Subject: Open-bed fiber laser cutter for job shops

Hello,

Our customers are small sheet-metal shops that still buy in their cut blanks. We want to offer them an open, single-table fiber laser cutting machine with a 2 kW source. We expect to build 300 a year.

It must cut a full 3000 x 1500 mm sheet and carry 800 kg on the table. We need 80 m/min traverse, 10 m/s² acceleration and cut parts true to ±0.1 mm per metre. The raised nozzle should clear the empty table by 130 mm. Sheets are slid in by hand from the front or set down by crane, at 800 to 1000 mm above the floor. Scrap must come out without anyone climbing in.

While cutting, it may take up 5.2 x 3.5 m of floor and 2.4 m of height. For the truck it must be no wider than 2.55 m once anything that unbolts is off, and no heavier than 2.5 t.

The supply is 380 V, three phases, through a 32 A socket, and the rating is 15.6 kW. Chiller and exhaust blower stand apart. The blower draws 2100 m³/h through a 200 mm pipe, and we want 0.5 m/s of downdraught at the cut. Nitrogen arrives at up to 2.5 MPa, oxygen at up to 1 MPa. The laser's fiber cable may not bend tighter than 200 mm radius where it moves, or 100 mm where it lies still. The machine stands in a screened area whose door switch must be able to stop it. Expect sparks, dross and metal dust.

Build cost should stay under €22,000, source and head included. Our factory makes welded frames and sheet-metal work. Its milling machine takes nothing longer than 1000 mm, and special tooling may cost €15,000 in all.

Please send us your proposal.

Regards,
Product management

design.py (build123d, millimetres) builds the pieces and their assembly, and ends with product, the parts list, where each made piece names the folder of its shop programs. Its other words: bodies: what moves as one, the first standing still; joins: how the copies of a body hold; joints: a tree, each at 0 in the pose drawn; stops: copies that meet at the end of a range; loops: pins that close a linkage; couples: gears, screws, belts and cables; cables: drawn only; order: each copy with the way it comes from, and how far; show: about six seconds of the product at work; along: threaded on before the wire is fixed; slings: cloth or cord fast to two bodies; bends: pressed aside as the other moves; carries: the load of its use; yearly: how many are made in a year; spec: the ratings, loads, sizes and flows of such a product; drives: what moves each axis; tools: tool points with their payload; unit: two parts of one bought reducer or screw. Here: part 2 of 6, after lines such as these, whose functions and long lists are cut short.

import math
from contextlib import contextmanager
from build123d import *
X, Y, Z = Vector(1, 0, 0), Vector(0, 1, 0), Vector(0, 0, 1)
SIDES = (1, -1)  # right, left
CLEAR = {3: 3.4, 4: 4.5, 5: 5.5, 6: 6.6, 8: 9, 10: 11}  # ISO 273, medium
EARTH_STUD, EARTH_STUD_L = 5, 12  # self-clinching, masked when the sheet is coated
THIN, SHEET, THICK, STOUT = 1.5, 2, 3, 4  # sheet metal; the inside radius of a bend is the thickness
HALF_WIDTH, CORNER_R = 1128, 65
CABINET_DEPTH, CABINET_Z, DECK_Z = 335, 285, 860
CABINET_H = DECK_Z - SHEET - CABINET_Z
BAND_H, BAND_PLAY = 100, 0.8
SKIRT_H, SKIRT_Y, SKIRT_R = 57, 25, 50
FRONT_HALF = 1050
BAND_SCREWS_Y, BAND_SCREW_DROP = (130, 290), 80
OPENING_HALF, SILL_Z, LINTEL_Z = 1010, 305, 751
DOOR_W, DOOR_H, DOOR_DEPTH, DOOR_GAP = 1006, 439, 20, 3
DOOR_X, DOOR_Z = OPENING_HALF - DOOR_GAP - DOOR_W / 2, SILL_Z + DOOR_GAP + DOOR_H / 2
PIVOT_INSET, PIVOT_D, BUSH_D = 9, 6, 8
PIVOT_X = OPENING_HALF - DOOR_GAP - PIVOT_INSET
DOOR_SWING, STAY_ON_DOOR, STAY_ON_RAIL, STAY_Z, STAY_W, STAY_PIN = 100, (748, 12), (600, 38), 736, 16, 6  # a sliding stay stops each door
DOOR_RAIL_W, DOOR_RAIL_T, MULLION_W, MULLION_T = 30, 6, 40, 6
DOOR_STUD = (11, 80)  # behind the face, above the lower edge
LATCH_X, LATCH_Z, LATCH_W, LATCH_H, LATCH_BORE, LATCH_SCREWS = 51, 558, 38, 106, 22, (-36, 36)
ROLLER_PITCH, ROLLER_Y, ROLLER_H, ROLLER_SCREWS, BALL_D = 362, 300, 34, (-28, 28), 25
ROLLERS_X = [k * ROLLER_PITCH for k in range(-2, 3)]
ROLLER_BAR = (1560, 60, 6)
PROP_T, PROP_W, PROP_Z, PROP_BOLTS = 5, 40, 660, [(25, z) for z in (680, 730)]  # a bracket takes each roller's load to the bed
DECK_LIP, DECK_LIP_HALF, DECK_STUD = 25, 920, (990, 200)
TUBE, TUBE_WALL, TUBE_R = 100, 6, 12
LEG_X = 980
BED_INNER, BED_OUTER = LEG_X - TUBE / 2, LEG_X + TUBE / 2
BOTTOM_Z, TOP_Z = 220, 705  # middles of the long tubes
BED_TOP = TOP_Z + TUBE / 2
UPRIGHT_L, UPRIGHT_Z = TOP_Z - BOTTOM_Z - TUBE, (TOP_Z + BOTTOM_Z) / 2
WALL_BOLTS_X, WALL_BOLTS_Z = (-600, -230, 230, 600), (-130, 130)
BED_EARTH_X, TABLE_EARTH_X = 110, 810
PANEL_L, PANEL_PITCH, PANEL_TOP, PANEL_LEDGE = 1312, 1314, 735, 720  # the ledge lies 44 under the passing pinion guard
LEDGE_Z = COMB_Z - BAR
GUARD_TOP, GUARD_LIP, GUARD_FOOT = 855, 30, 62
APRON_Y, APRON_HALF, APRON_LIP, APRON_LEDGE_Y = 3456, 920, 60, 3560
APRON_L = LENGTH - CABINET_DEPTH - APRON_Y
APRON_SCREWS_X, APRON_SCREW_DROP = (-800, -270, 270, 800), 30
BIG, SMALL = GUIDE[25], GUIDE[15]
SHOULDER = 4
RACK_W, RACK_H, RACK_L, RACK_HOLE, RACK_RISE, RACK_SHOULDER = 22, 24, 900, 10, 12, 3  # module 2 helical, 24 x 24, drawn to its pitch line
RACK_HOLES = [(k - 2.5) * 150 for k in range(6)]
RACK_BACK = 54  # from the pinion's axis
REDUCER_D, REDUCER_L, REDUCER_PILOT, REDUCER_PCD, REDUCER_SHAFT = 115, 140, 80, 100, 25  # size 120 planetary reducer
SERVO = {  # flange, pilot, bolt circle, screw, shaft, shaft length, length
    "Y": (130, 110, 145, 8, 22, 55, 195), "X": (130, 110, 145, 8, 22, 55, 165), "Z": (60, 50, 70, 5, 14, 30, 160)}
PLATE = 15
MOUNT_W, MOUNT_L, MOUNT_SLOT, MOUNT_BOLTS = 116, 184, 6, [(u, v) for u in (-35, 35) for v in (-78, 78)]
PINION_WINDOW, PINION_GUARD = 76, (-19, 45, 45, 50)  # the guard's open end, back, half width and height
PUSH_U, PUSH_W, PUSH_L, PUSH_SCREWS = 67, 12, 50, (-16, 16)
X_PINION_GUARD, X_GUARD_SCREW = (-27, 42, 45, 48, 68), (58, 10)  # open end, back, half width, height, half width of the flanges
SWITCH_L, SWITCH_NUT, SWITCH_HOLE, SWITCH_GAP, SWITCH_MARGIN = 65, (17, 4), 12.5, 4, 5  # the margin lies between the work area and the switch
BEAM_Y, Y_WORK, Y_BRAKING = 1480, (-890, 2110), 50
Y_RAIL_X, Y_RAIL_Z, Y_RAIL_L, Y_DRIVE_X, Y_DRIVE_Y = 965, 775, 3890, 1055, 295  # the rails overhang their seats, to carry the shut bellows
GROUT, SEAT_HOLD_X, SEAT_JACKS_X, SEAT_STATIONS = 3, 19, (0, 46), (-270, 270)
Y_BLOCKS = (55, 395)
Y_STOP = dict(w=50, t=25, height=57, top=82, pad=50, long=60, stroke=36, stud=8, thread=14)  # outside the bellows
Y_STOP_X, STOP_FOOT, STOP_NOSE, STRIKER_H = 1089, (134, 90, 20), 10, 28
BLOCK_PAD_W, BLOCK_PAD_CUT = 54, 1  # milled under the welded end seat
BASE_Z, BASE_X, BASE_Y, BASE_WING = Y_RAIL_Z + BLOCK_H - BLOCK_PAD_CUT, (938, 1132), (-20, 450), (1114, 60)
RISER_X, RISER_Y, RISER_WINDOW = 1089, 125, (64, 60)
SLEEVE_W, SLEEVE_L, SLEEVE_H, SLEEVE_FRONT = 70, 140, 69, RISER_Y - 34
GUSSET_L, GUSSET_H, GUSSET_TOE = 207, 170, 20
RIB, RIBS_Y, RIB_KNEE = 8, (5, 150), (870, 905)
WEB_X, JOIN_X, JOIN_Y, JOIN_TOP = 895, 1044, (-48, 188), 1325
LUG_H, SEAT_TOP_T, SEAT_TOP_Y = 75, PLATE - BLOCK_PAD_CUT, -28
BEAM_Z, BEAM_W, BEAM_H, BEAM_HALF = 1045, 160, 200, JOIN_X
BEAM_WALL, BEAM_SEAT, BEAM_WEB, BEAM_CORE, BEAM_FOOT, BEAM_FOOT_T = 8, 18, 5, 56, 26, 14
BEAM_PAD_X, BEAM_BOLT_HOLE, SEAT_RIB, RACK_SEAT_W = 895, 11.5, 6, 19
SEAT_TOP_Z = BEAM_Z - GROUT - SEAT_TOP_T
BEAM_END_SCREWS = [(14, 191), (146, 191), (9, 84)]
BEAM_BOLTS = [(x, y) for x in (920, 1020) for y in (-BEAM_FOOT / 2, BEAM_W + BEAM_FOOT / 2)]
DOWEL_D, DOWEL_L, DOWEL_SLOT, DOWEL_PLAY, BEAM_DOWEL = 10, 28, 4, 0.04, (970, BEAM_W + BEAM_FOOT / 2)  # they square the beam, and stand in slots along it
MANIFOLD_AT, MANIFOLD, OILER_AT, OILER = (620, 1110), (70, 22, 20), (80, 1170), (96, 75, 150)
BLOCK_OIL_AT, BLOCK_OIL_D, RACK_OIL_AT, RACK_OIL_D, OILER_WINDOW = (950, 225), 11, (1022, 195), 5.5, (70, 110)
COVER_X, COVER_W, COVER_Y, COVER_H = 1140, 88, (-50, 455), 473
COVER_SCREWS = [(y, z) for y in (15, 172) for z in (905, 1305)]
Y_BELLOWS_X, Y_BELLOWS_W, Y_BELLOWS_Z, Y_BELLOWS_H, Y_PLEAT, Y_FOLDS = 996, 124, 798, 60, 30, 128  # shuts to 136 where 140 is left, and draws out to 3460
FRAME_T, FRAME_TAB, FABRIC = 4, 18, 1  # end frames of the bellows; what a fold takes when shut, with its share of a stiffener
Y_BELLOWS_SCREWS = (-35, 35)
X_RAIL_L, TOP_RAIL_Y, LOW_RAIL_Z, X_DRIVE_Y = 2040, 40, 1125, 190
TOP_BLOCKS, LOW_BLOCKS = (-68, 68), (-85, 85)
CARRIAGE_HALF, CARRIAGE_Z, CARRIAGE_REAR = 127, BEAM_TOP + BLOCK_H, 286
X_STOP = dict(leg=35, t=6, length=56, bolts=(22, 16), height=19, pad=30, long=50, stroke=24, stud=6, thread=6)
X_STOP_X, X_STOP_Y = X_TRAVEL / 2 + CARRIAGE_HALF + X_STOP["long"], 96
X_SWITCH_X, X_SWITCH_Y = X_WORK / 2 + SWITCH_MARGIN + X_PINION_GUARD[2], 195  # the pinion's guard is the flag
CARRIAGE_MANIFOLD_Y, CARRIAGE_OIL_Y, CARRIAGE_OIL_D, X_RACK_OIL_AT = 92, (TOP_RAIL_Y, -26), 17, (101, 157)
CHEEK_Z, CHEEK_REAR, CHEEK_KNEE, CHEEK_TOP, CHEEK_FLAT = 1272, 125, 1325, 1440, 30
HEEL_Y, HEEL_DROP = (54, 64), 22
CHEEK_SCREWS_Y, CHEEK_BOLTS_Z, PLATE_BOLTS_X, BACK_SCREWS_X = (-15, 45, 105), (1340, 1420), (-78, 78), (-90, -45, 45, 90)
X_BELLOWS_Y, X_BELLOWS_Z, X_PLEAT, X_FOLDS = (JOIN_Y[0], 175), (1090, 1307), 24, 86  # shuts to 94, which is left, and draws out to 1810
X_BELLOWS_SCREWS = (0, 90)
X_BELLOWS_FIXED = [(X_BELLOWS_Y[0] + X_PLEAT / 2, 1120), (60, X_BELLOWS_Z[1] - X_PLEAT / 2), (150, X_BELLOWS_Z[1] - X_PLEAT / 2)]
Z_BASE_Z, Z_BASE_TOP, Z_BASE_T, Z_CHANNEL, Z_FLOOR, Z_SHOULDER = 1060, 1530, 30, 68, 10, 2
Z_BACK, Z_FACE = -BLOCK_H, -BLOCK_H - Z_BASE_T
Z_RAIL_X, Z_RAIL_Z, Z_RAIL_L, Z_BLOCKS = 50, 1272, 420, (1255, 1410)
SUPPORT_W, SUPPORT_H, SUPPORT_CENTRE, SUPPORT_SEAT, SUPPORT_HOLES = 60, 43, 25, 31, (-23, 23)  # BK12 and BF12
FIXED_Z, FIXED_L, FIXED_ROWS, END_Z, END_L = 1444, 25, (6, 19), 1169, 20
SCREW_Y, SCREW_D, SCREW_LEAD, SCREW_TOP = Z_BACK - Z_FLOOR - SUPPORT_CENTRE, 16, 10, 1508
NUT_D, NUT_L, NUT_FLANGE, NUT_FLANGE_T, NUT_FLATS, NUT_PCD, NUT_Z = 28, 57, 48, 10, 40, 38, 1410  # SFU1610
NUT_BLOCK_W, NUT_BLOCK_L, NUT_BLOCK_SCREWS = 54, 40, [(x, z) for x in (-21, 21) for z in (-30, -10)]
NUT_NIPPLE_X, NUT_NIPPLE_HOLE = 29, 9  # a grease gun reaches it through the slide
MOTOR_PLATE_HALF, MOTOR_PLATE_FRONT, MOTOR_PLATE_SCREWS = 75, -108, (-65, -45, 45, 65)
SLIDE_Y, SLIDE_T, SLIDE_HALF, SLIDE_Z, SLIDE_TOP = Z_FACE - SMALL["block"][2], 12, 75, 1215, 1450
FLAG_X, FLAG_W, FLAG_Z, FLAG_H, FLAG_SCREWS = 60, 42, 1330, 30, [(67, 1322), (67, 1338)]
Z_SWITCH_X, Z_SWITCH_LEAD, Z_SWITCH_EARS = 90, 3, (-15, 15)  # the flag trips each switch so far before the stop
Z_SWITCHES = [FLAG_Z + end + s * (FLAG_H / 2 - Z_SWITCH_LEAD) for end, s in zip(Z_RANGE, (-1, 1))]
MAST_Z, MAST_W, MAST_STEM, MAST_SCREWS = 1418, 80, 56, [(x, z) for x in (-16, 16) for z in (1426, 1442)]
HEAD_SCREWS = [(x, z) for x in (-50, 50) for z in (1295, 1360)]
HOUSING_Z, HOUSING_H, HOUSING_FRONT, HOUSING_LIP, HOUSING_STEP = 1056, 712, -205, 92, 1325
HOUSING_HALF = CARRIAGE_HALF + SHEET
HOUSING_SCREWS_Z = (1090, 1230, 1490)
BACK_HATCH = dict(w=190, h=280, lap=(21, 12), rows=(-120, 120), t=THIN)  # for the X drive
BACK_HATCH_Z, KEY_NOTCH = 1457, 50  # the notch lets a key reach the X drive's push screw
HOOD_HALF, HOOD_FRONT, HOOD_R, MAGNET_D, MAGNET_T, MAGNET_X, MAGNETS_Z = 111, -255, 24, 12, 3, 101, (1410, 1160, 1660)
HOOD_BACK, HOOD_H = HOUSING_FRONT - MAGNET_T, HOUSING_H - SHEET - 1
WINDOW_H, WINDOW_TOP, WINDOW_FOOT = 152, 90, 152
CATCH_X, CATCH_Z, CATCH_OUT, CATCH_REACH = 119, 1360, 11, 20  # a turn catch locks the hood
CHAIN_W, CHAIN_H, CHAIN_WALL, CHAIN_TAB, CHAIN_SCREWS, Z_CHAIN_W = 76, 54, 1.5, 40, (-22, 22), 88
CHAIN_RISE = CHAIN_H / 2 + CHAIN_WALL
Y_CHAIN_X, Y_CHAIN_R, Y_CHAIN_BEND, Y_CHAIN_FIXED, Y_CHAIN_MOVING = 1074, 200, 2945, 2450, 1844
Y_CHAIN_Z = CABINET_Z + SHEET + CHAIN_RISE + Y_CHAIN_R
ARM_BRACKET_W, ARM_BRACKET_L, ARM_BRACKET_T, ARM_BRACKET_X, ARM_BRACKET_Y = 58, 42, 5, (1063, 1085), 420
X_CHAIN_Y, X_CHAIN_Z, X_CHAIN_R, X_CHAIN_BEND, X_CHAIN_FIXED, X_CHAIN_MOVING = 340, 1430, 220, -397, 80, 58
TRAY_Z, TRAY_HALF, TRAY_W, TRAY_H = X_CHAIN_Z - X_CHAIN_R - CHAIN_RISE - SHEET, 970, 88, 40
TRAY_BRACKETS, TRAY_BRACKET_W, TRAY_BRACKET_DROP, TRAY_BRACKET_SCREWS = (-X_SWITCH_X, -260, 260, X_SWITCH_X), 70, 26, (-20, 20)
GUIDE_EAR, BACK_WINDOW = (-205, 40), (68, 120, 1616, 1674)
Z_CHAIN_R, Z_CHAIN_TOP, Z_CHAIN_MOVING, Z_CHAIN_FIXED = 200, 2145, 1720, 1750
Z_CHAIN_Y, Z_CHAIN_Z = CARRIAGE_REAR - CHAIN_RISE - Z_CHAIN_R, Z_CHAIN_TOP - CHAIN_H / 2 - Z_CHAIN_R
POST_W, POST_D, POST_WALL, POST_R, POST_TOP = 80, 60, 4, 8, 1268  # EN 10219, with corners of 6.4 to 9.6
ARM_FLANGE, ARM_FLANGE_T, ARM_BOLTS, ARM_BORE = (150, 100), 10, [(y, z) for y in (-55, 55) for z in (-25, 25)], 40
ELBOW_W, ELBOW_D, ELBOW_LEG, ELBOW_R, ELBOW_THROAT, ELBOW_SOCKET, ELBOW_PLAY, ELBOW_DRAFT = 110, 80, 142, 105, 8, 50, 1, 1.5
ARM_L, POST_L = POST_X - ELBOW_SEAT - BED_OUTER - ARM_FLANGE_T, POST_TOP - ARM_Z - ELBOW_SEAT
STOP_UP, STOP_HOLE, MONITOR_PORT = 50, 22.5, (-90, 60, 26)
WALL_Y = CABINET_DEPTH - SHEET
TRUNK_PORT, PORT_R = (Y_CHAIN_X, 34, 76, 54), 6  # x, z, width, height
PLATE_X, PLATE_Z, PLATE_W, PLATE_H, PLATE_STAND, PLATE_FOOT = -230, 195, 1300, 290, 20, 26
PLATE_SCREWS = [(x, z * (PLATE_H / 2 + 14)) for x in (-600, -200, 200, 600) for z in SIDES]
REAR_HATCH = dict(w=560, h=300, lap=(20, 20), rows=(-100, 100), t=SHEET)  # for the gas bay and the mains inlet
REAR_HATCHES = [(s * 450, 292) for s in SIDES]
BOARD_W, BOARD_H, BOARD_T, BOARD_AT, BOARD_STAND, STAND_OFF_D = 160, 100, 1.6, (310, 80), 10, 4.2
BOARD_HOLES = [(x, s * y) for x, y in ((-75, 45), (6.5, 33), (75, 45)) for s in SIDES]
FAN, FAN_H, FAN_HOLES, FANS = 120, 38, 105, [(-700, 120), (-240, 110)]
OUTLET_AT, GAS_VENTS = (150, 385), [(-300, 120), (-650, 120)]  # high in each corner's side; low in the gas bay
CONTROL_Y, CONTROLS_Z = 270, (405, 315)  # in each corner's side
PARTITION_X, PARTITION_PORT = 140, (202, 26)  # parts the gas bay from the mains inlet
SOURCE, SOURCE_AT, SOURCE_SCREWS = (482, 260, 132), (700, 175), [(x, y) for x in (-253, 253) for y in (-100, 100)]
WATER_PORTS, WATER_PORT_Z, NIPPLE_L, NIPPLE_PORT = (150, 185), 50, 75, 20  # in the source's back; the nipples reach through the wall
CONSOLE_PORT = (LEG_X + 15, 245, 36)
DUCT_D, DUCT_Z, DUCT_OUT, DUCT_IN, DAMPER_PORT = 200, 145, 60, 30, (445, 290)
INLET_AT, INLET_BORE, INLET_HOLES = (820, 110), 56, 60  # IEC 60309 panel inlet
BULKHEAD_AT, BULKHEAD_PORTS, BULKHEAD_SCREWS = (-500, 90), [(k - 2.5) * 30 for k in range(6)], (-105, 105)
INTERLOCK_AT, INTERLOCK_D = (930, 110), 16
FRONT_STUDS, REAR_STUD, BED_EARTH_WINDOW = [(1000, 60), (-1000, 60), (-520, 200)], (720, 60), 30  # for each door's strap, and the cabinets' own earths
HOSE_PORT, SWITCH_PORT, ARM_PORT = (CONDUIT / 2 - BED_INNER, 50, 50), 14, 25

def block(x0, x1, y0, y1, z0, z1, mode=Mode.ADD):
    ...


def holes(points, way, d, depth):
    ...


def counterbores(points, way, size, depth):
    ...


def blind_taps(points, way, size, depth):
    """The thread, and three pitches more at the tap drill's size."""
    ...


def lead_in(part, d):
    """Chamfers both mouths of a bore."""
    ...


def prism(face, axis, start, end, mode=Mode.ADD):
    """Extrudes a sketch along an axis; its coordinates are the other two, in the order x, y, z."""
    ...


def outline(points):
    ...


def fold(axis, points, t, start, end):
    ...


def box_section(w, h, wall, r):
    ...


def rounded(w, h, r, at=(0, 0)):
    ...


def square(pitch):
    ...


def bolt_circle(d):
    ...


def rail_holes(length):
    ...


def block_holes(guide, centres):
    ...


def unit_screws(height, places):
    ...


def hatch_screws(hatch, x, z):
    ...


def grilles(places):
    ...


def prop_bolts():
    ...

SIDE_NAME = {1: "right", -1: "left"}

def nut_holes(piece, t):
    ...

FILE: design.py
def make_apron():
    """Covers the bed behind the slats; origin on its top face, at the front edge."""
    drop, e = GUARD_TOP - LEDGE_Z, 2 * SHEET
    with BuildPart() as apron:
        fold("x", [(APRON_L, -APRON_LIP), (APRON_L, 0), (0, 0), (0, -APRON_LIP)], SHEET, e - APRON_HALF, APRON_HALF - e)
        fold("y", [(APRON_HALF, -drop), (APRON_HALF, 0), (-APRON_HALF, 0), (-APRON_HALF, -drop)], SHEET, e, APRON_L - e)
        block(-APRON_HALF, APRON_HALF, APRON_L - TUBE - 10, APRON_L - e, -drop, BED_TOP + 5 - GUARD_TOP, Mode.SUBTRACT)
        nut_holes("Apron", SHEET)
    return apron.part


# ================================================================ cabinets (the rear one is turned round)
def cabinet_plan(inset, depth):
    half = HALF_WIDTH - inset
    with BuildSketch(mode=Mode.PRIVATE) as plan:
        Polygon((-half, inset), (half, inset), (half, depth), (-half, depth), align=None)
        fillet(plan.vertices().group_by(Axis.Y)[0], CORNER_R - inset)
    return plan.sketch


def make_cabinet_front():
    with BuildPart() as front:
        with BuildSketch(Plane.XZ):
            Rectangle(2 * FRONT_HALF, CABINET_H, align=(Align.CENTER, Align.MIN))
            with Locations((0, SILL_Z - CABINET_Z)):
                Rectangle(2 * OPENING_HALF, LINTEL_Z - SILL_Z, align=(Align.CENTER, Align.MIN), mode=Mode.SUBTRACT)
        extrude(amount=-SHEET)
    return front.part


def make_rear_panel():
    with BuildPart() as panel:
        with BuildSketch(Plane.XZ):
            Rectangle(2 * FRONT_HALF, CABINET_H, align=(Align.CENTER, Align.MIN))
            with Locations((0, DUCT_Z)):
                Circle(DUCT_D / 2, mode=Mode.SUBTRACT)
            with Locations(INLET_AT):
                Circle(INLET_BORE / 2, mode=Mode.SUBTRACT)
            with Locations(BULKHEAD_AT):
                RectangleRounded(180, 26, 4, mode=Mode.SUBTRACT)
            with Locations(INTERLOCK_AT):
                Circle(INTERLOCK_D / 2 + 0.25, mode=Mode.SUBTRACT)
            with Locations(*REAR_HATCHES):
                RectangleRounded(REAR_HATCH["w"], REAR_HATCH["h"], PORT_R, mode=Mode.SUBTRACT)
        extrude(amount=-SHEET)
        nut_holes("Rear panel", SHEET)
    return panel.part


def make_hatch(hatch):
    """Origin in the middle of the face that lies on the wall."""
    with BuildPart() as cover:
        with BuildSketch(Plane.XZ):
            RectangleRounded(hatch["w"] + 2 * hatch["lap"][0], hatch["h"] + 2 * hatch["lap"][1], PORT_R)
            with Locations(*hatch_screws(hatch, 0, 0)):
                Circle(CLEAR[4] / 2, mode=Mode.SUBTRACT)
        extrude(amount=hatch["t"])
    return cover.part


def make_corner(side):
    """Origin on the corner that the rounding cuts off."""
    with BuildPart() as corner:
        fold("z", [(FRONT_HALF - HALF_WIDTH, 0), (0, 0, CORNER_R - SHEET), (0, CABINET_DEPTH)], SHEET, 0, CABINET_H)
        nut_holes("Right corner", SHEET)
        prism(grilles([OUTLET_AT]), "x", -SHEET, 0, Mode.SUBTRACT)
        holes([(0, OUTLET_AT[0] + u, OUTLET_AT[1] + v) for u, v in square(FAN_HOLES)], -X, CLEAR[4], SHEET)
        holes([(0, CONTROL_Y, z) for z in CONTROLS_Z], -X, STOP_HOLE, SHEET)
        if side < 0:
            mirror(about=Plane.YZ, mode=Mode.REPLACE)
    return corner.part


def make_cabinet_floor(front):
    with BuildPart() as floor:
        extrude(cabinet_plan(SHEET, WALL_Y), amount=SHEET)
        prism(grilles(FANS if front else GAS_VENTS), "z", 0, SHEET, Mode.SUBTRACT)
        if front:
            holes([(*CONSOLE_PORT[:2], 0)], Z, CONSOLE_PORT[2], SHEET)
            nut_holes("Front floor", SHEET)
        holes([(x, y, 0) for x, y in (FRONT_STUDS if front else [REAR_STUD])], Z, EARTH_STUD, SHEET)
    return floor.part


def make_partition():
    with BuildPart() as partition:
        with BuildSketch(Plane.YZ):
            with Locations((SHEET, SHEET)):
                Rectangle(WALL_Y - SHEET, CABINET_H - SHEET, align=Align.MIN)
            with Locations(PARTITION_PORT):
                Circle(CONSOLE_PORT[2] / 2, mode=Mode.SUBTRACT)
        extrude(amount=-SHEET)
    return partition.part


def wall_bolts():
    return [(x, TOP_Z - CABINET_Z) for x in WALL_BOLTS_X] + [(s * LEG_X, UPRIGHT_Z + z - CABINET_Z) for s in SIDES for z in WALL_BOLTS_Z]


def wall_bellows_screws():
    return [(s * Y_BELLOWS_X + u, Y_BELLOWS_Z + Y_BELLOWS_H - Y_PLEAT / 2 - CABINET_Z) for s in SIDES for u in Y_BELLOWS_SCREWS]


def switch_port(front):
    """Behind each Y limit switch; both are on the machine's left."""
    return (-Y_STOP_X if front else Y_STOP_X, PANEL_LEDGE + 14 - CABINET_Z)


def water_ports():
    return [(SOURCE_AT[0] + u, SHEET + WATER_PORT_Z) for u in WATER_PORTS]


def make_cabinet_wall(front):
    x, z, w, h = TRUNK_PORT
    with BuildPart() as wall:
        with BuildSketch(Plane.XZ):
            Rectangle(2 * (HALF_WIDTH - SHEET), CABINET_H, align=(Align.CENTER, Align.MIN))
            with Locations(*[(s * x, z) for s in (SIDES if front else (1,))]):
                RectangleRounded(w, h, PORT_R, mode=Mode.SUBTRACT)
            with Locations(switch_port(front), *[DAMPER_PORT] * front):
                Circle(SWITCH_PORT / 2, mode=Mode.SUBTRACT)
            if front:
                with Locations((BED_EARTH_X, TOP_Z - CABINET_Z)):
                    Circle(BED_EARTH_WINDOW / 2, mode=Mode.SUBTRACT)
                with Locations(*water_ports()):
                    Circle(NIPPLE_PORT / 2, mode=Mode.SUBTRACT)
                with Locations(*[(x, z - CABINET_Z) for x, z in prop_bolts()]):
                    Circle(CLEAR[6] / 2, mode=Mode.SUBTRACT)
            else:
                with Locations((0, DUCT_Z)):
                    Circle(DUCT_D / 2, mode=Mode.SUBTRACT)
                with Locations(HOSE_PORT[:2]):
                    Circle(HOSE_PORT[2] / 2, mode=Mode.SUBTRACT)
        extrude(amount=-SHEET)
        holes([(u, 0, v) for u, v in wall_bolts()], Y, CLEAR[6], SHEET)
        holes([(u, 0, v) for u, v in wall_bellows_screws()], Y, CLEAR[4], SHEET)
        nut_holes("Front wall" if front else "Rear wall", SHEET)
        if not front:
            holes([(u, 0, GUARD_TOP - APRON_SCREW_DROP - CABINET_Z) for u in APRON_SCREWS_X], Y, CLEAR[4], SHEET)
    return wall.part


def make_skirt():
    half, r = BED_OUTER + SHEET, SKIRT_R - SHEET
    with BuildPart() as skirt:
        fold("z", [(-half, CABINET_DEPTH), (-half, SKIRT_Y, r), (half, SKIRT_Y, r), (half, CABINET_DEPTH)], SHEET, -SKIRT_H, 0)
    return skirt.part


def make_band():
    """Laps over the cabinet's walls, with room for the paint."""
    half, r = HALF_WIDTH + SHEET + BAND_PLAY, CORNER_R + BAND_PLAY
    with BuildPart() as band:
        fold("z", [(-half, CABINET_DEPTH), (-half, HALF_WIDTH - half, r), (half, HALF_WIDTH - half, r), (half, CABINET_DEPTH)], SHEET, -BAND_H, 0)
        holes([(-half, y, -BAND_SCREW_DROP) for y in BAND_SCREWS_Y], X, CLEAR[4], 2 * half)
    return band.part


def make_deck(front):
    """The front one laps over the cabinet's wall, against the sparks."""
    rear = CABINET_DEPTH + 2 * SHEET
    with BuildPart() as deck:
        extrude(cabinet_plan(-BAND_PLAY, CABINET_DEPTH), amount=-SHEET)
        holes([(*DECK_STUD, 0)], -Z, EARTH_STUD, SHEET)
        if front:
            fold("x", [(rear, -DECK_LIP), (rear, 0), (CABINET_DEPTH - 10, 0)], SHEET, -DECK_LIP_HALF, DECK_LIP_HALF)
            holes([(x + u, ROLLER_Y, 0) for x in ROLLERS_X for u in ROLLER_SCREWS], -Z, CLEAR[4], SHEET)
    return deck.part


def make_roller_bar():
    """Backs the deck under the ball rollers, and takes their screws."""
    length, w, t = ROLLER_BAR
    with BuildPart() as bar:
        with BuildSketch():
            Rectangle(length, w)
        extrude(amount=-t)
        holes([(x + u, 0, 0) for x in ROLLERS_X for u in ROLLER_SCREWS], -Z, 4, t)
    return bar.part


def make_roller_prop():
    """Stands under the roller bar, and is bolted through the wall to the bed's end tube; origin on the wall."""
    with BuildPart() as prop:
        fold("z", [(PROP_W, 0), (0, 0), (0, ROLLER_Y - ROLLER_BAR[1] / 2 - WALL_Y)], PROP_T, 0, DECK_Z - SHEET - ROLLER_BAR[2] - PROP_Z)
        holes([(x, 0, z - PROP_Z) for x, z in PROP_BOLTS], -Y, CLEAR[6], PROP_T)
    return prop.part


def make_door_rail():
    """Sill and lintel: they stiffen the front, and carry the pivots, the seals and the stays."""
    with BuildPart() as rail:
        with BuildSketch():
            Rectangle(2 * FRONT_HALF, DOOR_RAIL_W, align=(Align.CENTER, Align.MIN))
            with Locations(*[(s * STAY_ON_RAIL[0], 0) for s in SIDES]):
                Rectangle(30, STAY_ON_RAIL[1] - SHEET + 6, align=(Align.CENTER, Align.MIN))
        extrude(amount=-DOOR_RAIL_T)
        holes([(s * STAY_ON_RAIL[0], STAY_ON_RAIL[1] - SHEET, 0) for s in SIDES], -Z, 4, DOOR_RAIL_T)
        holes([(s * PIVOT_X, PIVOT_INSET - SHEET, 0) for s in SIDES], -Z, 5, DOOR_RAIL_T)
    return rail.part


def make_mullion():
    """Stands behind the doors' meeting edges, and as a jamb beside each hinge."""
    with BuildPart() as mullion:
        with BuildSketch():
            Rectangle(MULLION_W, MULLION_T, align=(Align.CENTER, Align.MIN))
        extrude(amount=LINTEL_Z - SILL_Z)
    return mullion.part


def make_door(side):
    """Origin in the middle of its face."""
    w, h, e = DOOR_W / 2, DOOR_H / 2, 2 * THIN
    with BuildPart() as door:
        fold("z", [(-w, DOOR_DEPTH), (-w, 0), (w, 0), (w, DOOR_DEPTH)], THIN, e - h, h - e)
        fold("x", [(DOOR_DEPTH, h), (0, h), (0, -h), (DOOR_DEPTH, -h)], THIN, e - w, w - e)
        holes([(PIVOT_X - DOOR_X, PIVOT_INSET, -h)], Z, BUSH_D, DOOR_H)
        holes([(LATCH_X - DOOR_X, 0, LATCH_Z - DOOR_Z)], Y, LATCH_BORE + 0.5, THIN)
        holes([(LATCH_X - DOOR_X, 0, LATCH_Z - DOOR_Z + v) for v in LATCH_SCREWS], Y, CLEAR[4], THIN)
        holes([(w, DOOR_STUD[0], DOOR_STUD[1] - h)], -X, EARTH_STUD, THIN)
        nut_holes("Right door", THIN)
        if side < 0:
            mirror(about=Plane.YZ, mode=Mode.REPLACE)
    return door.part


def make_duct():
    with BuildPart() as duct:
        with BuildSketch(Plane.XZ):
            Circle(DUCT_D / 2)
            Circle(DUCT_D / 2 - THICK, mode=Mode.SUBTRACT)
        extrude(amount=-(CABINET_DEPTH + DUCT_OUT + DUCT_IN))
    return duct.part


def make_mounting_plate():
    """A hat section for the electrics; origin in the middle of its face."""
    h, foot = PLATE_H / 2, PLATE_STAND - SHEET
    with BuildPart() as plate:
        fold("x", [(foot, h + PLATE_FOOT), (foot, h), (0, h), (0, -h), (foot, -h), (foot, -h - PLATE_FOOT)], SHEET, -PLATE_W / 2, PLATE_W / 2)
        holes([(x, foot, z) for x, z in PLATE_SCREWS], Y, CLEAR[4], SHEET)
        nut_holes("Mounting plate", SHEET)
        holes([(BOARD_AT[0] + u, 0, BOARD_AT[1] + v) for u, v in BOARD_HOLES], Y, STAND_OFF_D, SHEET)
    return plate.part


def make_interface_board():
    with BuildPart() as board:
        with BuildSketch():
            Rectangle(BOARD_W, BOARD_H)
            with Locations(*BOARD_HOLES):
                Circle(1.6, mode=Mode.SUBTRACT)
        extrude(amount=BOARD_T)
    return board.part


# ================================================================ gantry (end seat pieces: origin over the rail, at the beam's front face)
def arm_bracket_screws():
    return [(x, ARM_BRACKET_Y) for x in ARM_BRACKET_X]


def make_seat_base(side):
    """The strip that lies on the blocks is milled after welding, parallel to the seat's top. The right one lets the lines up."""
    (x0, x1), (y0, y1), (wing_x, wing_y) = BASE_X, BASE_Y, BASE_WING
    with BuildPart() as base:
        with BuildSketch(Plane.XY.shift_origin((-Y_RAIL_X, 0, 0))):
            Polygon((x0, y0), (wing_x, y0), (wing_x, wing_y - 30), (x1, wing_y), (x1, y1), (x0, y1), align=None)
            if side > 0:
                with Locations((RISER_X, RISER_Y)):
                    RectangleRounded(*RISER_WINDOW, PORT_R, mode=Mode.SUBTRACT)
            with Locations((Y_DRIVE_X, Y_DRIVE_Y)):
                Circle(PINION_WINDOW / 2, mode=Mode.SUBTRACT)
        extrude(amount=PLATE)
        block(-BLOCK_PAD_W / 2, BLOCK_PAD_W / 2, y0, y1, 0, BLOCK_PAD_CUT, Mode.SUBTRACT)
        drive = Y_DRIVE_X - Y_RAIL_X
        holes([(x, y, PLATE) for x, y in block_holes(BIG, [(0, y) for y in Y_BLOCKS])], -Z, CLEAR[6], PLATE)
        holes([(drive + u, Y_DRIVE_Y + v, PLATE) for u, v in MOUNT_BOLTS], -Z, 8, PLATE)
        holes([(drive + PUSH_U, Y_DRIVE_Y + v, PLATE) for v in PUSH_SCREWS], -Z, 6, PLATE)
        for (x, y), d in ((BLOCK_OIL_AT, BLOCK_OIL_D), (RACK_OIL_AT, RACK_OIL_D)):
            holes([(x - Y_RAIL_X, y, PLATE)], -Z, d, PLATE)
        if side > 0:
            holes([(x - Y_RAIL_X, y, PLATE) for x, y in arm_bracket_screws()], -Z, CLEAR[5], PLATE)
        else:
            mirror(about=Plane.YZ, mode=Mode.REPLACE)
    return base.part


def make_seat_gusset():
    """Stiffens the base from the rear rib to the rear block, against the gantry's pitching."""
    with BuildPart() as gusset:
        with BuildSketch(Plane.YZ):
            Polygon((0, 0), (GUSSET_L, 0), (GUSSET_L, GUSSET_TOE), (GUSSET_TOE, GUSSET_H), (0, GUSSET_H), align=None)
        extrude(amount=RIB / 2, both=True)
    return gusset.part


def make_seat_rib():
    low, top, inner = BASE_Z + PLATE, SEAT_TOP_Z, WEB_X + RIB
    corners = [(BASE_X[0], low), (JOIN_X, low), (JOIN_X, top), (inner, top), (inner, RIB_KNEE[1]), (BASE_X[0], RIB_KNEE[0])]
    with BuildPart() as rib:
        with BuildSketch(Plane.XZ):
            Polygon(*[(x - Y_RAIL_X, z - low) for x, z in corners], align=None)
        extrude(amount=RIB / 2, both=True)
    return rib.part


def make_seat_web():
    with BuildPart() as web:
        with BuildSketch(Plane.YZ):
            with Locations((BASE_Y[0], 0)):
                Rectangle(JOIN_Y[1] - BASE_Y[0], SEAT_TOP_Z - RIB_KNEE[1], align=Align.MIN)
        extrude(amount=RIB / 2, both=True)
    return web.part


def make_joining_plate():
    """The end seat's outer wall; it ends under the milled top, so that the welded seat goes on the mill."""
    low = BASE_Z + PLATE
    with BuildPart() as plate:
        with BuildSketch(Plane.YZ):
            with Locations((BASE_Y[0], 0)):
                Rectangle(JOIN_Y[1] - BASE_Y[0], BEAM_Z - GROUT - 1 - low, align=Align.MIN)
        extrude(amount=RIB / 2, both=True)
        holes([(RIB / 2, y, z - low) for y, z in COVER_SCREWS if z < BEAM_Z], -X, 6, RIB)
    return plate.part


def make_end_plate():
    """Closes the beam's end, and carries the X bellows, the end cover and, on the left, the oiler; origin level with the beam's underside."""
    with BuildPart() as plate:
        with BuildSketch(Plane.YZ):
            with Locations((JOIN_Y[0], 1)):
                Rectangle(JOIN_Y[1] - JOIN_Y[0], JOIN_TOP - BEAM_Z - 1, align=Align.MIN)
        extrude(amount=RIB / 2, both=True)
        holes([(RIB / 2, y, z) for y, z in BEAM_END_SCREWS], -X, CLEAR[6], RIB)
        holes([(RIB / 2, y, z - BEAM_Z) for y, z in COVER_SCREWS if z > BEAM_Z], -X, 6, RIB)
        holes([(RIB / 2, y, z - BEAM_Z) for y, z in X_BELLOWS_FIXED], -X, CLEAR[4], RIB)
        holes([(RIB / 2, y, z - BEAM_Z) for y, z in unit_screws(OILER[2], [OILER_AT])], -X, 4, RIB)
    return plate.part


def make_striker():
    """Meets a Y buffer, flush with the seat base's edge."""
    with BuildPart() as striker:
        with BuildSketch(Plane.XZ):
            Rectangle(Y_STOP["w"], STRIKER_H, align=(Align.CENTER, Align.MIN))
        extrude(amount=PLATE / 2, both=True)
    return striker.part


def make_riser_sleeve():
    """Hangs round the lines where they rise from the Y chain, and parts the brush."""
    with BuildPart() as sleeve:
        prism(box_section(SLEEVE_W, SLEEVE_L, THICK, 2 * THICK), "z", -SLEEVE_H, 0)
    return sleeve.part


def dowel_slot():
    with BuildSketch(mode=Mode.PRIVATE) as slot:
        with Locations((BEAM_DOWEL[0] - Y_RAIL_X, BEAM_DOWEL[1])):
            SlotCenterToCenter(DOWEL_SLOT, DOWEL_D + DOWEL_PLAY)
    return slot.sketch


def make_seat_top():
    """Faced after welding, parallel to the strip that lies on the blocks."""
    with BuildPart() as top:
        with BuildSketch():
            with Locations((WEB_X - Y_RAIL_X, SEAT_TOP_Y)):
                Rectangle(JOIN_X - WEB_X, JOIN_Y[1] - SEAT_TOP_Y, align=Align.MIN)
            with Locations((0, Y_BLOCKS[0])):
                Circle(38, mode=Mode.SUBTRACT)  # lets a driver reach the block's screws
            add(dowel_slot(), mode=Mode.SUBTRACT)
        extrude(amount=SEAT_TOP_T)
        holes([(x - Y_RAIL_X, y, SEAT_TOP_T) for x, y in BEAM_BOLTS], -Z, 10, SEAT_TOP_T)
    return top.part


def make_bellows_lug():
    half = JOIN_X - Y_BELLOWS_X
    with BuildPart() as lug:
        with BuildSketch(Plane.XZ):
            Rectangle(2 * half, LUG_H, align=(Align.CENTER, Align.MIN))
        extrude(amount=RIB / 2, both=True)
        holes([(u, -RIB / 2, Y_BELLOWS_Z + Y_BELLOWS_H + FRAME_TAB / 2 - BASE_Z - PLATE) for u in Y_BELLOWS_SCREWS], Y, 4, RIB)
    return lug.part


def make_pinion_guard():
    """Hangs under the end seat, open toward the rack; origin on the pinion's axis."""
    mouth, back, half, h = PINION_GUARD
    with BuildPart() as guard:
        fold("z", [(mouth, -half), (back, -half), (back, half), (mouth, half)], SHEET, -h, 0)
    return guard.part


def make_x_pinion_guard():
    """A hat under the carriage plate, closed at the back; origin on the pinion's axis."""
    (mouth, back, half, h, flange), e = X_PINION_GUARD, 2 * SHEET
    with BuildPart() as guard:
        fold("y", [(flange, 0), (half, 0), (half, -h), (-half, -h), (-half, 0), (-flange, 0)], SHEET, mouth, back - e)
        fold("x", [(back, -1), (back, -h), (mouth, -h)], SHEET, e - half, half - e)
        holes([(s * X_GUARD_SCREW[0], X_GUARD_SCREW[1], 0) for s in SIDES], -Z, CLEAR[4], SHEET)
    return guard.part


def y_bellows_section(outer, inner):
    a, b, h = Y_BELLOWS_W / 2 - outer, Y_BELLOWS_W / 2 - inner, Y_BELLOWS_H
    return [(-a, 0), (-b, 0), (-b, h - inner), (b, h - inner), (b, 0), (a, 0), (a, h - outer), (-a, h - outer)]


def x_bellows_section(outer, inner):
    (front, rear), h = X_BELLOWS_Y, X_BELLOWS_Z[1] - X_BELLOWS_Z[0]
    return [(front + outer, 0), (front + inner, 0), (front + inner, h - inner), (rear, h - inner), (rear, h - outer), (front + outer, h - outer)]


def make_bellows_frame():
    """Bonded to a Y bellows' fixed end, and screwed to the cabinet's wall."""
    with BuildPart() as frame:
        with BuildSketch(Plane.XZ):
            Polygon(*y_bellows_section(0, Y_PLEAT), align=None)
        extrude(amount=FRAME_T)
        holes([(u, 0, Y_BELLOWS_H - Y_PLEAT / 2) for u in Y_BELLOWS_SCREWS], -Y, 4, FRAME_T)
    return frame.part


def make_beam_bellows_frame():
    with BuildPart() as frame:
        with BuildSketch(Plane.YZ):
            Polygon(*x_bellows_section(0, X_PLEAT), align=None)
        extrude(amount=FRAME_T / 2, both=True)
        holes([(FRAME_T / 2, y, z - X_BELLOWS_Z[0]) for y, z in X_BELLOWS_FIXED], -X, 4, FRAME_T)
    return frame.part


def beam_section():
    """A central tube and eight webs. A groove and a rib hold the cast seat of each rail, a step that of the rack."""
    w, h, low, back, half = BEAM_W, BEAM_H, LOW_RAIL_Z - BEAM_Z, X_DRIVE_Y - RACK_BACK, BIG["w"] / 2
    rail, ledge, rack, edge = TOP_RAIL_Y + half + GROUT, low - half - GROUT, h + RACK_RISE, back + RACK_SEAT_W
    inner_top = h - BEAM_SEAT
    centre = Vector(w / 2, (BEAM_WALL + inner_top) / 2)
    with BuildSketch(mode=Mode.PRIVATE) as voids:
        Polygon((BEAM_WALL, BEAM_WALL), (w - BEAM_WALL, BEAM_WALL), (w - BEAM_WALL, inner_top), (BEAM_WALL, inner_top), (BEAM_WALL, low + 26),
                (BEAM_SEAT, low + 20), (BEAM_SEAT, low - 20), (BEAM_WALL, low - 26), align=None)
        diagonal = math.degrees(math.atan2(inner_top - BEAM_WALL, w - 2 * BEAM_WALL))
        with Locations(centre):
            Circle(BEAM_CORE / 2, mode=Mode.SUBTRACT)
            for angle in (0, 90, diagonal, -diagonal):
                Rectangle(2 * h, BEAM_WEB, rotation=angle, mode=Mode.SUBTRACT)
        fillet([v for v in voids.vertices() if (Vector(v) - centre).length < BEAM_CORE], 2)
        with Locations(centre):
            Circle(BEAM_CORE / 2 - 6)
    with BuildSketch(mode=Mode.PRIVATE) as section:
        Polygon((-BEAM_FOOT, 0), (w + BEAM_FOOT, 0), (w + BEAM_FOOT, BEAM_FOOT_T), (w, BEAM_FOOT_T), (w, h),
                (edge, h), (edge, rack - GROUT), (back - GROUT, rack - GROUT), (back - GROUT, rack + RACK_SHOULDER), (back - GROUT - SEAT_RIB, rack + RACK_SHOULDER), (back - GROUT - SEAT_RIB, h),
                (rail + SEAT_RIB, h), (rail + SEAT_RIB, h + SHOULDER), (rail, h + SHOULDER), (rail, h - GROUT), (TOP_RAIL_Y - half, h - GROUT), (TOP_RAIL_Y - half, h), (0, h),
                (0, low + half), (GROUT, low + half), (GROUT, ledge), (-SHOULDER, ledge), (-SHOULDER, ledge - SEAT_RIB), (0, ledge - SEAT_RIB),
                (0, BEAM_FOOT_T), (-BEAM_FOOT, BEAM_FOOT_T), align=None)
        add(voids.sketch, mode=Mode.SUBTRACT)
    return section.sketch


def x_stop_bolts():
    back, half = X_STOP["bolts"]
    return [(s * (X_STOP_X + back), X_STOP_Y + v * half) for s in SIDES for v in SIDES]


def x_rack_holes():
    return [s * RACK_L / 2 + x for s in SIDES for x in RACK_HOLES]


def make_beam():
    with BuildPart() as beam:
        prism(beam_section(), "x", -BEAM_HALF, BEAM_HALF)
        holes([(x, TOP_RAIL_Y, BEAM_H - GROUT) for x in rail_holes(X_RAIL_L)], -Z, 6, BEAM_SEAT - GROUT)
        holes([(x, GROUT, LOW_RAIL_Z - BEAM_Z) for x in rail_holes(X_RAIL_L)], Y, 6, BEAM_SEAT - GROUT)
        blind_taps([(x, X_DRIVE_Y - RACK_BACK + RACK_HOLE, BEAM_H + RACK_RISE - GROUT) for x in x_rack_holes()], -Z, 6, 17)
        blind_taps([(x, y, BEAM_H) for x, y in x_stop_bolts()], -Z, 8, 12)
        holes([(x + u, BEAM_W, TRAY_Z - TRAY_BRACKET_DROP - BEAM_Z) for x in TRAY_BRACKETS for u in TRAY_BRACKET_SCREWS], -Y, 6, BEAM_WALL)
        holes([(s * x, BEAM_W, z - BEAM_Z) for s in SIDES for x, z in unit_screws(MANIFOLD[2], [MANIFOLD_AT])], -Y, 4, BEAM_WALL)
        holes([(s * x, y, BEAM_FOOT_T) for s in SIDES for x, y in BEAM_BOLTS], -Z, BEAM_BOLT_HOLE, BEAM_FOOT_T)
        for s in SIDES:
            holes([(s * BEAM_DOWEL[0], BEAM_DOWEL[1], BEAM_FOOT_T)], -Z, DOWEL_D, BEAM_FOOT_T)
            blind_taps([(s * BEAM_HALF, y, z) for y, z in BEAM_END_SCREWS], X * -s, 6, 14)
    return beam.part

def make_cast_seat(x0, x1, shoulder, length, x_screws, ys):
    """Origin on the seat, under its rail or rack; the shoulder stands at x1, and GROUT beyond it."""
    beyond = x1 + math.copysign(GROUT, x1 - x0)
    with BuildPart() as seat:
        prism(outline([(x0, 0), (x1, 0), (x1, shoulder), (beyond, shoulder), (beyond, -GROUT), (x0, -GROUT)]), "y", -length / 2, length / 2)
        holes([(x_screws, y, 0) for y in ys], -Z, CLEAR[6], GROUT)
    return seat.part


def make_cast_foot():
    """The right one; turned over, it is the left one."""
    with BuildPart() as foot:
        block(BEAM_PAD_X, BEAM_HALF, -BEAM_FOOT, BEAM_W + BEAM_FOOT, -GROUT / 2, GROUT / 2)
        holes([(x, y, GROUT / 2) for x, y in [*BEAM_BOLTS, BEAM_DOWEL]], -Z, BEAM_BOLT_HOLE, GROUT)
    return foot.part


def make_reducer_plate():
    """The slots run along x, toward the rack, and set the backlash."""
    with BuildPart() as plate:
        with BuildSketch():
            RectangleRounded(MOUNT_W, MOUNT_L, 6)
            Circle(REDUCER_PILOT / 2, mode=Mode.SUBTRACT)
            with Locations(*MOUNT_BOLTS):
                SlotCenterToCenter(MOUNT_SLOT, CLEAR[8], mode=Mode.SUBTRACT)
        extrude(amount=PLATE)
        lead_in(plate, REDUCER_PILOT)
        counterbores([(x, y, 0) for x, y in bolt_circle(REDUCER_PCD)], Z, 8, PLATE)
    return plate.part


def make_push_block():
    with BuildPart() as push:
        with BuildSketch(Plane.XZ):
            Rectangle(PUSH_W, PLATE, align=(Align.CENTER, Align.MIN))
        extrude(amount=PUSH_L / 2, both=True)
        holes([(0, v, PLATE) for v in PUSH_SCREWS], -Z, CLEAR[6], PLATE)
        holes([(PUSH_W / 2, 0, PLATE / 2)], -X, 6, PUSH_W)
    return push.part


def make_end_cover(side):
    (y0, y1), e = COVER_Y, 2 * THIN
    with BuildPart() as cover:
        fold("z", [(-COVER_W, y0), (0, y0), (0, y1), (-COVER_W, y1)], THIN, 0, COVER_H - e)
        fold("y", [(0, 0), (0, COVER_H), (-COVER_W, COVER_H)], THIN, y0 + e, y1 - e)
        holes([(0, y, z - DECK_Z) for y, z in COVER_SCREWS], -X, CLEAR[6], THIN)
        if side < 0:  # the window shows the oil's level, and reaches the filler
            prism(rounded(*OILER_WINDOW, PORT_R, (OILER_AT[0], OILER_AT[1] + OILER_WINDOW[1] / 2 - DECK_Z)), "x", -THIN, 0, Mode.SUBTRACT)
            mirror(about=Plane.YZ, mode=Mode.REPLACE)
    return cover.part


def make_chain_arm():
    """Hangs under the right end seat, and reaches under the pinion's guard to draw the Y chain; origin between the chain's screws."""
    h, half = BASE_Z - Y_CHAIN_Z - Y_CHAIN_R - CHAIN_RISE, ARM_BRACKET_L / 2
    reach = BEAM_Y + ARM_BRACKET_Y - Y_CHAIN_MOVING + CHAIN_TAB / 2
    with BuildPart() as arm:
        fold("x", [(-half, 0), (reach + half, 0), (reach + half, h), (reach - half, h)], ARM_BRACKET_T, -ARM_BRACKET_W / 2, ARM_BRACKET_W / 2)
        holes([(u, 0, 0) for u in CHAIN_SCREWS], Z, 4, ARM_BRACKET_T)
        holes([(x - Y_CHAIN_X, reach, h) for x in ARM_BRACKET_X], -Z, 5, ARM_BRACKET_T)
    return arm.part


def make_chain_tray():
    w = TRAY_W / 2
    with BuildPart() as tray:
        fold("x", [(-w, TRAY_H), (-w, 0), (w, 0), (w, TRAY_H)], SHEET, -TRAY_HALF, TRAY_HALF)
        nut_holes("Chain tray", SHEET)
    return tray.part


def make_tray_bracket():
    """The outer two carry the X limit switches."""
    reach = X_CHAIN_Y - BEAM_W
    with BuildPart() as bracket:
        fold("x", [(reach + TRAY_W / 2, 0), (0, 0), (0, -2 * TRAY_BRACKET_DROP)], STOUT, -TRAY_BRACKET_W / 2, TRAY_BRACKET_W / 2)
        holes([(u, 0, -TRAY_BRACKET_DROP) for u in TRAY_BRACKET_SCREWS], Y, CLEAR[6], STOUT)
        holes([(0, X_SWITCH_Y - BEAM_W, 0)], -Z, SWITCH_HOLE, STOUT)
    return bracket.part


def make_carriage_plate():
    half = CARRIAGE_HALF - PLATE
    with BuildPart() as plate:
        with BuildSketch():
            Polygon((-half, Z_BACK), (half, Z_BACK), (half, CARRIAGE_REAR), (-half, CARRIAGE_REAR), align=None)
            with Locations((0, X_DRIVE_Y)):
                Circle(PINION_WINDOW / 2, mode=Mode.SUBTRACT)
        extrude(amount=PLATE)
        holes([(x, y, PLATE) for x, y in block_holes(BIG, [(x, TOP_RAIL_Y) for x in TOP_BLOCKS])], -Z, CLEAR[6], PLATE)
        holes([(v, X_DRIVE_Y + u, PLATE) for u, v in MOUNT_BOLTS], -Z, 8, PLATE)
        holes([(v, X_DRIVE_Y + PUSH_U, PLATE) for v in PUSH_SCREWS], -Z, 6, PLATE)
        holes([(s * X_GUARD_SCREW[0], X_DRIVE_Y + X_GUARD_SCREW[1], PLATE) for s in SIDES], -Z, 4, PLATE)
        holes([(x, y, PLATE) for x, y in unit_screws(MANIFOLD[2], [(0, CARRIAGE_MANIFOLD_Y)])], -Z, 4, PLATE)
        holes([(0, y, PLATE) for y in CARRIAGE_OIL_Y], -Z, CARRIAGE_OIL_D, PLATE)
        holes([(*X_RACK_OIL_AT, PLATE)], -Z, RACK_OIL_D, PLATE)
        blind_taps([(x, Z_BACK, PLATE / 2) for x in PLATE_BOLTS_X], Y, 6, 17)
        blind_taps([(x, CARRIAGE_REAR, PLATE / 2) for x in BACK_SCREWS_X], -Y, 6, 15)
        for s in SIDES:
            blind_taps([(s * half, y, PLATE / 2) for y in CHEEK_SCREWS_Y], X * -s, 6, 14)
    return plate.part


def make_cheek(side):
    """Braces the Z base on the carriage plate and carries the X bellows; its heel strikes the buffer."""
    corners = [(Z_BACK, CHEEK_Z), (HEEL_Y[0], CHEEK_Z), (HEEL_Y[1], CHEEK_Z - HEEL_DROP), (CHEEK_REAR, CHEEK_Z - HEEL_DROP), (CHEEK_REAR, CHEEK_KNEE),
               (Z_BACK + CHEEK_FLAT, CHEEK_TOP), (Z_BACK, CHEEK_TOP)]
    with BuildPart() as cheek:
        with BuildSketch(Plane.YZ) as side_view:
            Polygon(*[(y, z - CHEEK_Z) for y, z in corners], align=None)
            fillet(side_view.vertices().sort_by_distance((HEEL_Y[0], 0))[0], 9)
        extrude(amount=-PLATE)
        counterbores([(0, y, CARRIAGE_Z + PLATE / 2 - CHEEK_Z) for y in CHEEK_SCREWS_Y], -X, 6, PLATE)
        holes([(0, y, X_BELLOWS_Z[1] + FRAME_TAB / 2 - CHEEK_Z) for y in X_BELLOWS_SCREWS], -X, 4, PLATE)
        blind_taps([(-PLATE / 2, Z_BACK, z - CHEEK_Z) for z in CHEEK_BOLTS_Z], Y, 6, 17)
        if side < 0:
            mirror(about=Plane.YZ, mode=Mode.REPLACE)
    return cheek.part


def z_base_bolts():
    return [(x, CARRIAGE_Z + PLATE / 2) for x in PLATE_BOLTS_X] + [(s * (CARRIAGE_HALF - PLATE / 2), z) for s in SIDES for z in CHEEK_BOLTS_Z]


def support_screws():
    return [(x, z) for x in SUPPORT_HOLES for z in (END_Z + END_L / 2, *(FIXED_Z + v for v in FIXED_ROWS))]


def make_z_base():
    """Origin on its back, at the lower end; the ball screw lies in the channel, the rails against its rims."""
    half, t, rim, channel, h = CARRIAGE_HALF, Z_BASE_T, Z_RAIL_X - SMALL["w"] / 2, Z_CHANNEL / 2, Z_BASE_TOP - Z_BASE_Z
    right = [(channel, -Z_FLOOR), (channel, -t - Z_SHOULDER), (rim, -t - Z_SHOULDER), (rim, -t), (half, -t), (half, 0)]
    with BuildPart() as base:
        with BuildSketch():
            Polygon(*right, *[(-x, y) for x, y in right[::-1]], align=None)
        extrude(amount=h)
        counterbores([(x, -t, z - Z_BASE_Z) for x, z in block_holes(BIG, [(x, LOW_RAIL_Z) for x in LOW_BLOCKS])], Y, 6, t)
        holes([(x, -t, z - Z_BASE_Z) for x, z in z_base_bolts()], Y, CLEAR[6], t)
        blind_taps([(s * Z_RAIL_X, -t, Z_RAIL_Z + v - Z_BASE_Z) for s in SIDES for v in rail_holes(Z_RAIL_L)], Y, 4, 12)
        blind_taps([(Z_SWITCH_X, -t, z + v - Z_BASE_Z) for z in Z_SWITCHES for v in Z_SWITCH_EARS], Y, 4, 12)
        holes([(x, -Z_FLOOR, z - Z_BASE_Z) for x, z in support_screws()], Y, 6, Z_FLOOR)
        blind_taps([(x, -t / 2, h) for x in MOTOR_PLATE_SCREWS], -Z, 6, 17)
        for s in SIDES:
            blind_taps([(s * half, -t / 2, z - Z_BASE_Z) for z in HOUSING_SCREWS_Z], X * -s, 5, 12)
    return base.part


def make_motor_plate():
    """Origin on the ball screw's axis."""
    _, pilot, circle, screw, *_ = SERVO["Z"]
    with BuildPart() as plate:
        with BuildSketch():
            with Locations((0, (MOTOR_PLATE_FRONT + Z_BACK) / 2 - SCREW_Y)):
                RectangleRounded(2 * MOTOR_PLATE_HALF, Z_BACK - MOTOR_PLATE_FRONT, 4)
            Circle(pilot / 2, mode=Mode.SUBTRACT)
        extrude(amount=PLATE)
        lead_in(plate, pilot)
        holes([(x, y, PLATE) for x, y in bolt_circle(circle)], -Z, screw, PLATE)
        holes([(x, Z_BACK - Z_BASE_T / 2 - SCREW_Y, PLATE) for x in MOTOR_PLATE_SCREWS], -Z, CLEAR[6], PLATE)
    return plate.part


def make_nut_housing():
    """Origin on the ball screw's axis, under the nut's flange."""
    front = SLIDE_Y - SCREW_Y
    with BuildPart() as housing:
        with BuildSketch():
            with Locations((0, front)):
                Rectangle(NUT_BLOCK_W, NUT_FLATS / 2 - front, align=(Align.CENTER, Align.MIN))
            Circle(NUT_D / 2, mode=Mode.SUBTRACT)
        extrude(amount=-NUT_BLOCK_L)
        lead_in(housing, NUT_D)
        blind_taps([(x, y, 0) for x, y in bolt_circle(NUT_PCD)], -Z, 5, 12)
        blind_taps([(x, front, z) for x, z in NUT_BLOCK_SCREWS], Y, 5, 11)
    return housing.part


def slide_block_holes():
    return block_holes(SMALL, [(s * Z_RAIL_X, z) for s in SIDES for z in Z_BLOCKS])


def make_z_slide():
    """Origin on its front face, at the lower end."""
    with BuildPart() as slide:
        with BuildSketch(Plane.XZ):
            RectangleRounded(2 * SLIDE_HALF, SLIDE_TOP - SLIDE_Z, 5, align=(Align.CENTER, Align.MIN))
        extrude(amount=-SLIDE_T)
        counterbores([(x, 0, z - SLIDE_Z) for x, z in slide_block_holes()], Y, 4, SLIDE_T)
        counterbores([(x, 0, NUT_Z + z - SLIDE_Z) for x, z in NUT_BLOCK_SCREWS], Y, 5, SLIDE_T)
        holes([(x, 0, z - SLIDE_Z) for x, z in HEAD_SCREWS + MAST_SCREWS], Y, 5, SLIDE_T)
        holes([(x, 0, z - SLIDE_Z) for x, z in FLAG_SCREWS], Y, 4, SLIDE_T)
        holes([(NUT_NIPPLE_X, 0, NUT_Z + NUT_FLANGE_T / 2 - SLIDE_Z)], Y, NUT_NIPPLE_HOLE, SLIDE_T)
    return slide.part


def make_flag():
    with BuildPart() as flag:
        with BuildSketch(Plane.XZ):
            RectangleRounded(FLAG_W, FLAG_H, 2, align=(Align.MIN, Align.CENTER))
        extrude(amount=THICK)
        holes([(x - FLAG_X, 0, z - FLAG_Z) for x, z in FLAG_SCREWS], -Y, CLEAR[4], THICK)
    return flag.part


def make_mast():
    """Stands on the slide and lifts the Z chain's front end."""
    h, stem, head = Z_CHAIN_MOVING + CHAIN_TAB / 2 - MAST_Z, MAST_STEM / 2, MAST_W / 2
    with BuildPart() as mast:
        with BuildSketch(Plane.XZ):
            Polygon((-stem, 0), (stem, 0), (head, h - 80), (head, h), (-head, h), (-head, h - 80), align=None)
        extrude(amount=STOUT)
        holes([(x, 0, z - MAST_Z) for x, z in MAST_SCREWS], -Y, CLEAR[5], STOUT)
        holes([(u, 0, Z_CHAIN_MOVING - CHAIN_TAB / 2 - MAST_Z) for u in CHAIN_SCREWS], -Y, 4, STOUT)
    return mast.part


# ================================================================ Z housing (z from its lower edge)
def make_housing_side(side):
    with BuildPart() as wall:
        fold("z", [(HOUSING_LIP, HOUSING_FRONT), (HOUSING_HALF, HOUSING_FRONT), (HOUSING_HALF, CARRIAGE_REAR)], SHEET, 0, HOUSING_H - SHEET)
        block(0, HOUSING_HALF, X_BELLOWS_Y[0] - 0.5, CARRIAGE_REAR, 0, HOUSING_STEP - HOUSING_Z, Mode.SUBTRACT)
        holes([(HOUSING_HALF, Z_BACK - Z_BASE_T / 2, z - HOUSING_Z) for z in HOUSING_SCREWS_Z], -X, CLEAR[5], SHEET)
        if side < 0:
            mirror(about=Plane.YZ, mode=Mode.REPLACE)
        nut_holes(f"{SIDE_NAME[side].title()} housing side", SHEET)
    return wall.part


def make_housing_back():
    """The ear guides the X chain; the window lets its lines in, and the hatch a hand to the X drive."""
    half, low, top, (ear_x, ear_h), (x0, x1, z0, z1) = HOUSING_HALF, CARRIAGE_Z - HOUSING_Z, HOUSING_H - SHEET, GUIDE_EAR, BACK_WINDOW
    with BuildPart() as back:
        with BuildSketch(Plane.XZ):
            Polygon((-half, low), (half, low), (half, top), (-half, top), align=None)
            with Locations((ear_x, X_CHAIN_Z + X_CHAIN_R - HOUSING_Z)):
                Rectangle(-ear_x, ear_h, align=(Align.MIN, Align.CENTER))
            with Locations(((x0 + x1) / 2, (z0 + z1) / 2 - HOUSING_Z)):
                RectangleRounded(x1 - x0, z1 - z0, PORT_R, mode=Mode.SUBTRACT)
            with Locations((0, BACK_HATCH_Z - HOUSING_Z)):
                RectangleRounded(BACK_HATCH["w"], BACK_HATCH["h"], PORT_R, mode=Mode.SUBTRACT)
            with Locations((0, low + PLATE)):
                RectangleRounded(KEY_NOTCH, KEY_NOTCH, PORT_R, align=(Align.CENTER, Align.MIN), mode=Mode.SUBTRACT)
        extrude(amount=-THICK)
        holes([(x, 0, low + PLATE / 2) for x in BACK_SCREWS_X], Y, CLEAR[6], THICK)
        nut_holes("Housing back", THICK)
    return back.part


def make_housing_roof():
    rear = CARRIAGE_REAR + THICK
    with BuildPart() as roof:
        with BuildSketch() as plan:
            Polygon((-HOOD_HALF, HOOD_FRONT), (HOOD_HALF, HOOD_FRONT), (HOOD_HALF, HOUSING_FRONT), (HOUSING_HALF, HOUSING_FRONT), (HOUSING_HALF, rear),
                    (-HOUSING_HALF, rear), (-HOUSING_HALF, HOUSING_FRONT), (-HOOD_HALF, HOUSING_FRONT), align=None)
            fillet(plan.vertices().group_by(Axis.Y)[0], HOOD_R)
            with Locations((0, Z_CHAIN_Y - Z_CHAIN_R)):
                RectangleRounded(Z_CHAIN_W + 8, CHAIN_H + 10, 3, mode=Mode.SUBTRACT)
            with Locations((0, rear)):
                Rectangle(Z_CHAIN_W + 8, 2 * (CHAIN_H + 10), mode=Mode.SUBTRACT)
        extrude(amount=SHEET)
    return roof.part


def make_chain_shelf():
    """Holds the X chain's moving end from above."""
    reach = X_CHAIN_Y - CARRIAGE_REAR - THICK
    with BuildPart() as shelf:
        fold("x", [(0, 40), (0, 0), (reach + CHAIN_W / 2, 0)], STOUT, -CHAIN_TAB / 2, CHAIN_TAB / 2)
        holes([(0, reach + v, 0) for v in CHAIN_SCREWS], Z, 4, STOUT)
    return shelf.part


def make_hood():
    """The housing's door; the return flange lies on the magnets, and the catch turns into the slot beside it."""
    r = HOOD_R - THIN
    with BuildPart() as hood:
        fold("z", [(-HOOD_HALF, HOOD_BACK), (-HOOD_HALF, HOOD_FRONT, r), (HOOD_HALF, HOOD_FRONT, r), (HOOD_HALF, HOOD_BACK), (MAGNET_X - 7, HOOD_BACK)], THIN, 0, HOOD_H)
        with BuildSketch(Plane.XZ.offset(-HOOD_FRONT)):
            Polygon((-WINDOW_FOOT / 2, 0), (WINDOW_FOOT / 2, 0), (WINDOW_TOP / 2, WINDOW_H), (-WINDOW_TOP / 2, WINDOW_H), align=None)
        extrude(amount=-THIN, mode=Mode.SUBTRACT)
        slot = HOUSING_FRONT - CATCH_OUT + 0.2
        block(HOOD_HALF - THIN, HOOD_HALF, slot - 3.5, slot, CATCH_Z - HOUSING_Z - 7, CATCH_Z - HOUSING_Z + CATCH_REACH + 1, Mode.SUBTRACT)
        nut_holes("Hood", THIN)
    return hood.part


# ================================================================ console
def make_arm_flange():
    with BuildPart() as flange:
        with BuildSketch(Plane.YZ):
            RectangleRounded(*ARM_FLANGE, 8)
            Circle(ARM_BORE / 2, mode=Mode.SUBTRACT)
            with Locations(*ARM_BOLTS):
                Circle(CLEAR[6] / 2, mode=Mode.SUBTRACT)
        extrude(amount=ARM_FLANGE_T)
    return flange.part


def make_arm():
    """Origin at the end that seats in the elbow."""
    with BuildPart() as arm:
        prism(box_section(POST_D, POST_W, POST_WALL, POST_R), "x", -ARM_L, 0)
    return arm.part


def make_post():
    with BuildPart() as post:
        prism(box_section(POST_W, POST_D, POST_WALL, POST_R), "z", 0, POST_L)
    return post.part


def elbow_side(width, leg, outer, inner):
    """The L that the elbow and its passage show from the front; origin where the arm's and the post's axes cross."""
    h = width / 2
    with BuildSketch(mode=Mode.PRIVATE) as side:
        Polygon((-leg, -h), (h, -h), (h, leg), (-h, leg), (-h, h), (-leg, h), align=None)
        fillet(side.vertices().sort_by_distance((h, -h))[0], outer)
        fillet(side.vertices().sort_by_distance((-h, h))[0], inner)
    return side.sketch


def drafted(width, depth, leg, edge):
    """The L, drafted both ways from y = 0, its long edges rounded."""
    lean, wall = depth / 2 * math.tan(math.radians(ELBOW_DRAFT)), (ELBOW_W - width) / 2
    with BuildPart(mode=Mode.PRIVATE) as half:
        extrude(Plane.XZ.location * elbow_side(width, leg + lean, ELBOW_R - wall, ELBOW_THROAT + wall), amount=depth / 2, taper=ELBOW_DRAFT)
        fillet([e for e in half.edges().group_by(Axis.Y)[0] if 1 - leg < e.center().X and e.center().Z < leg - 1], edge)
        mirror(about=Plane.XZ)
    return half.part


def elbow_body(stock=0):
    """As cast: drafted from the parting at y = 0, with stock on both ends."""
    return drafted(ELBOW_W, ELBOW_D, ELBOW_LEG + stock, 3)
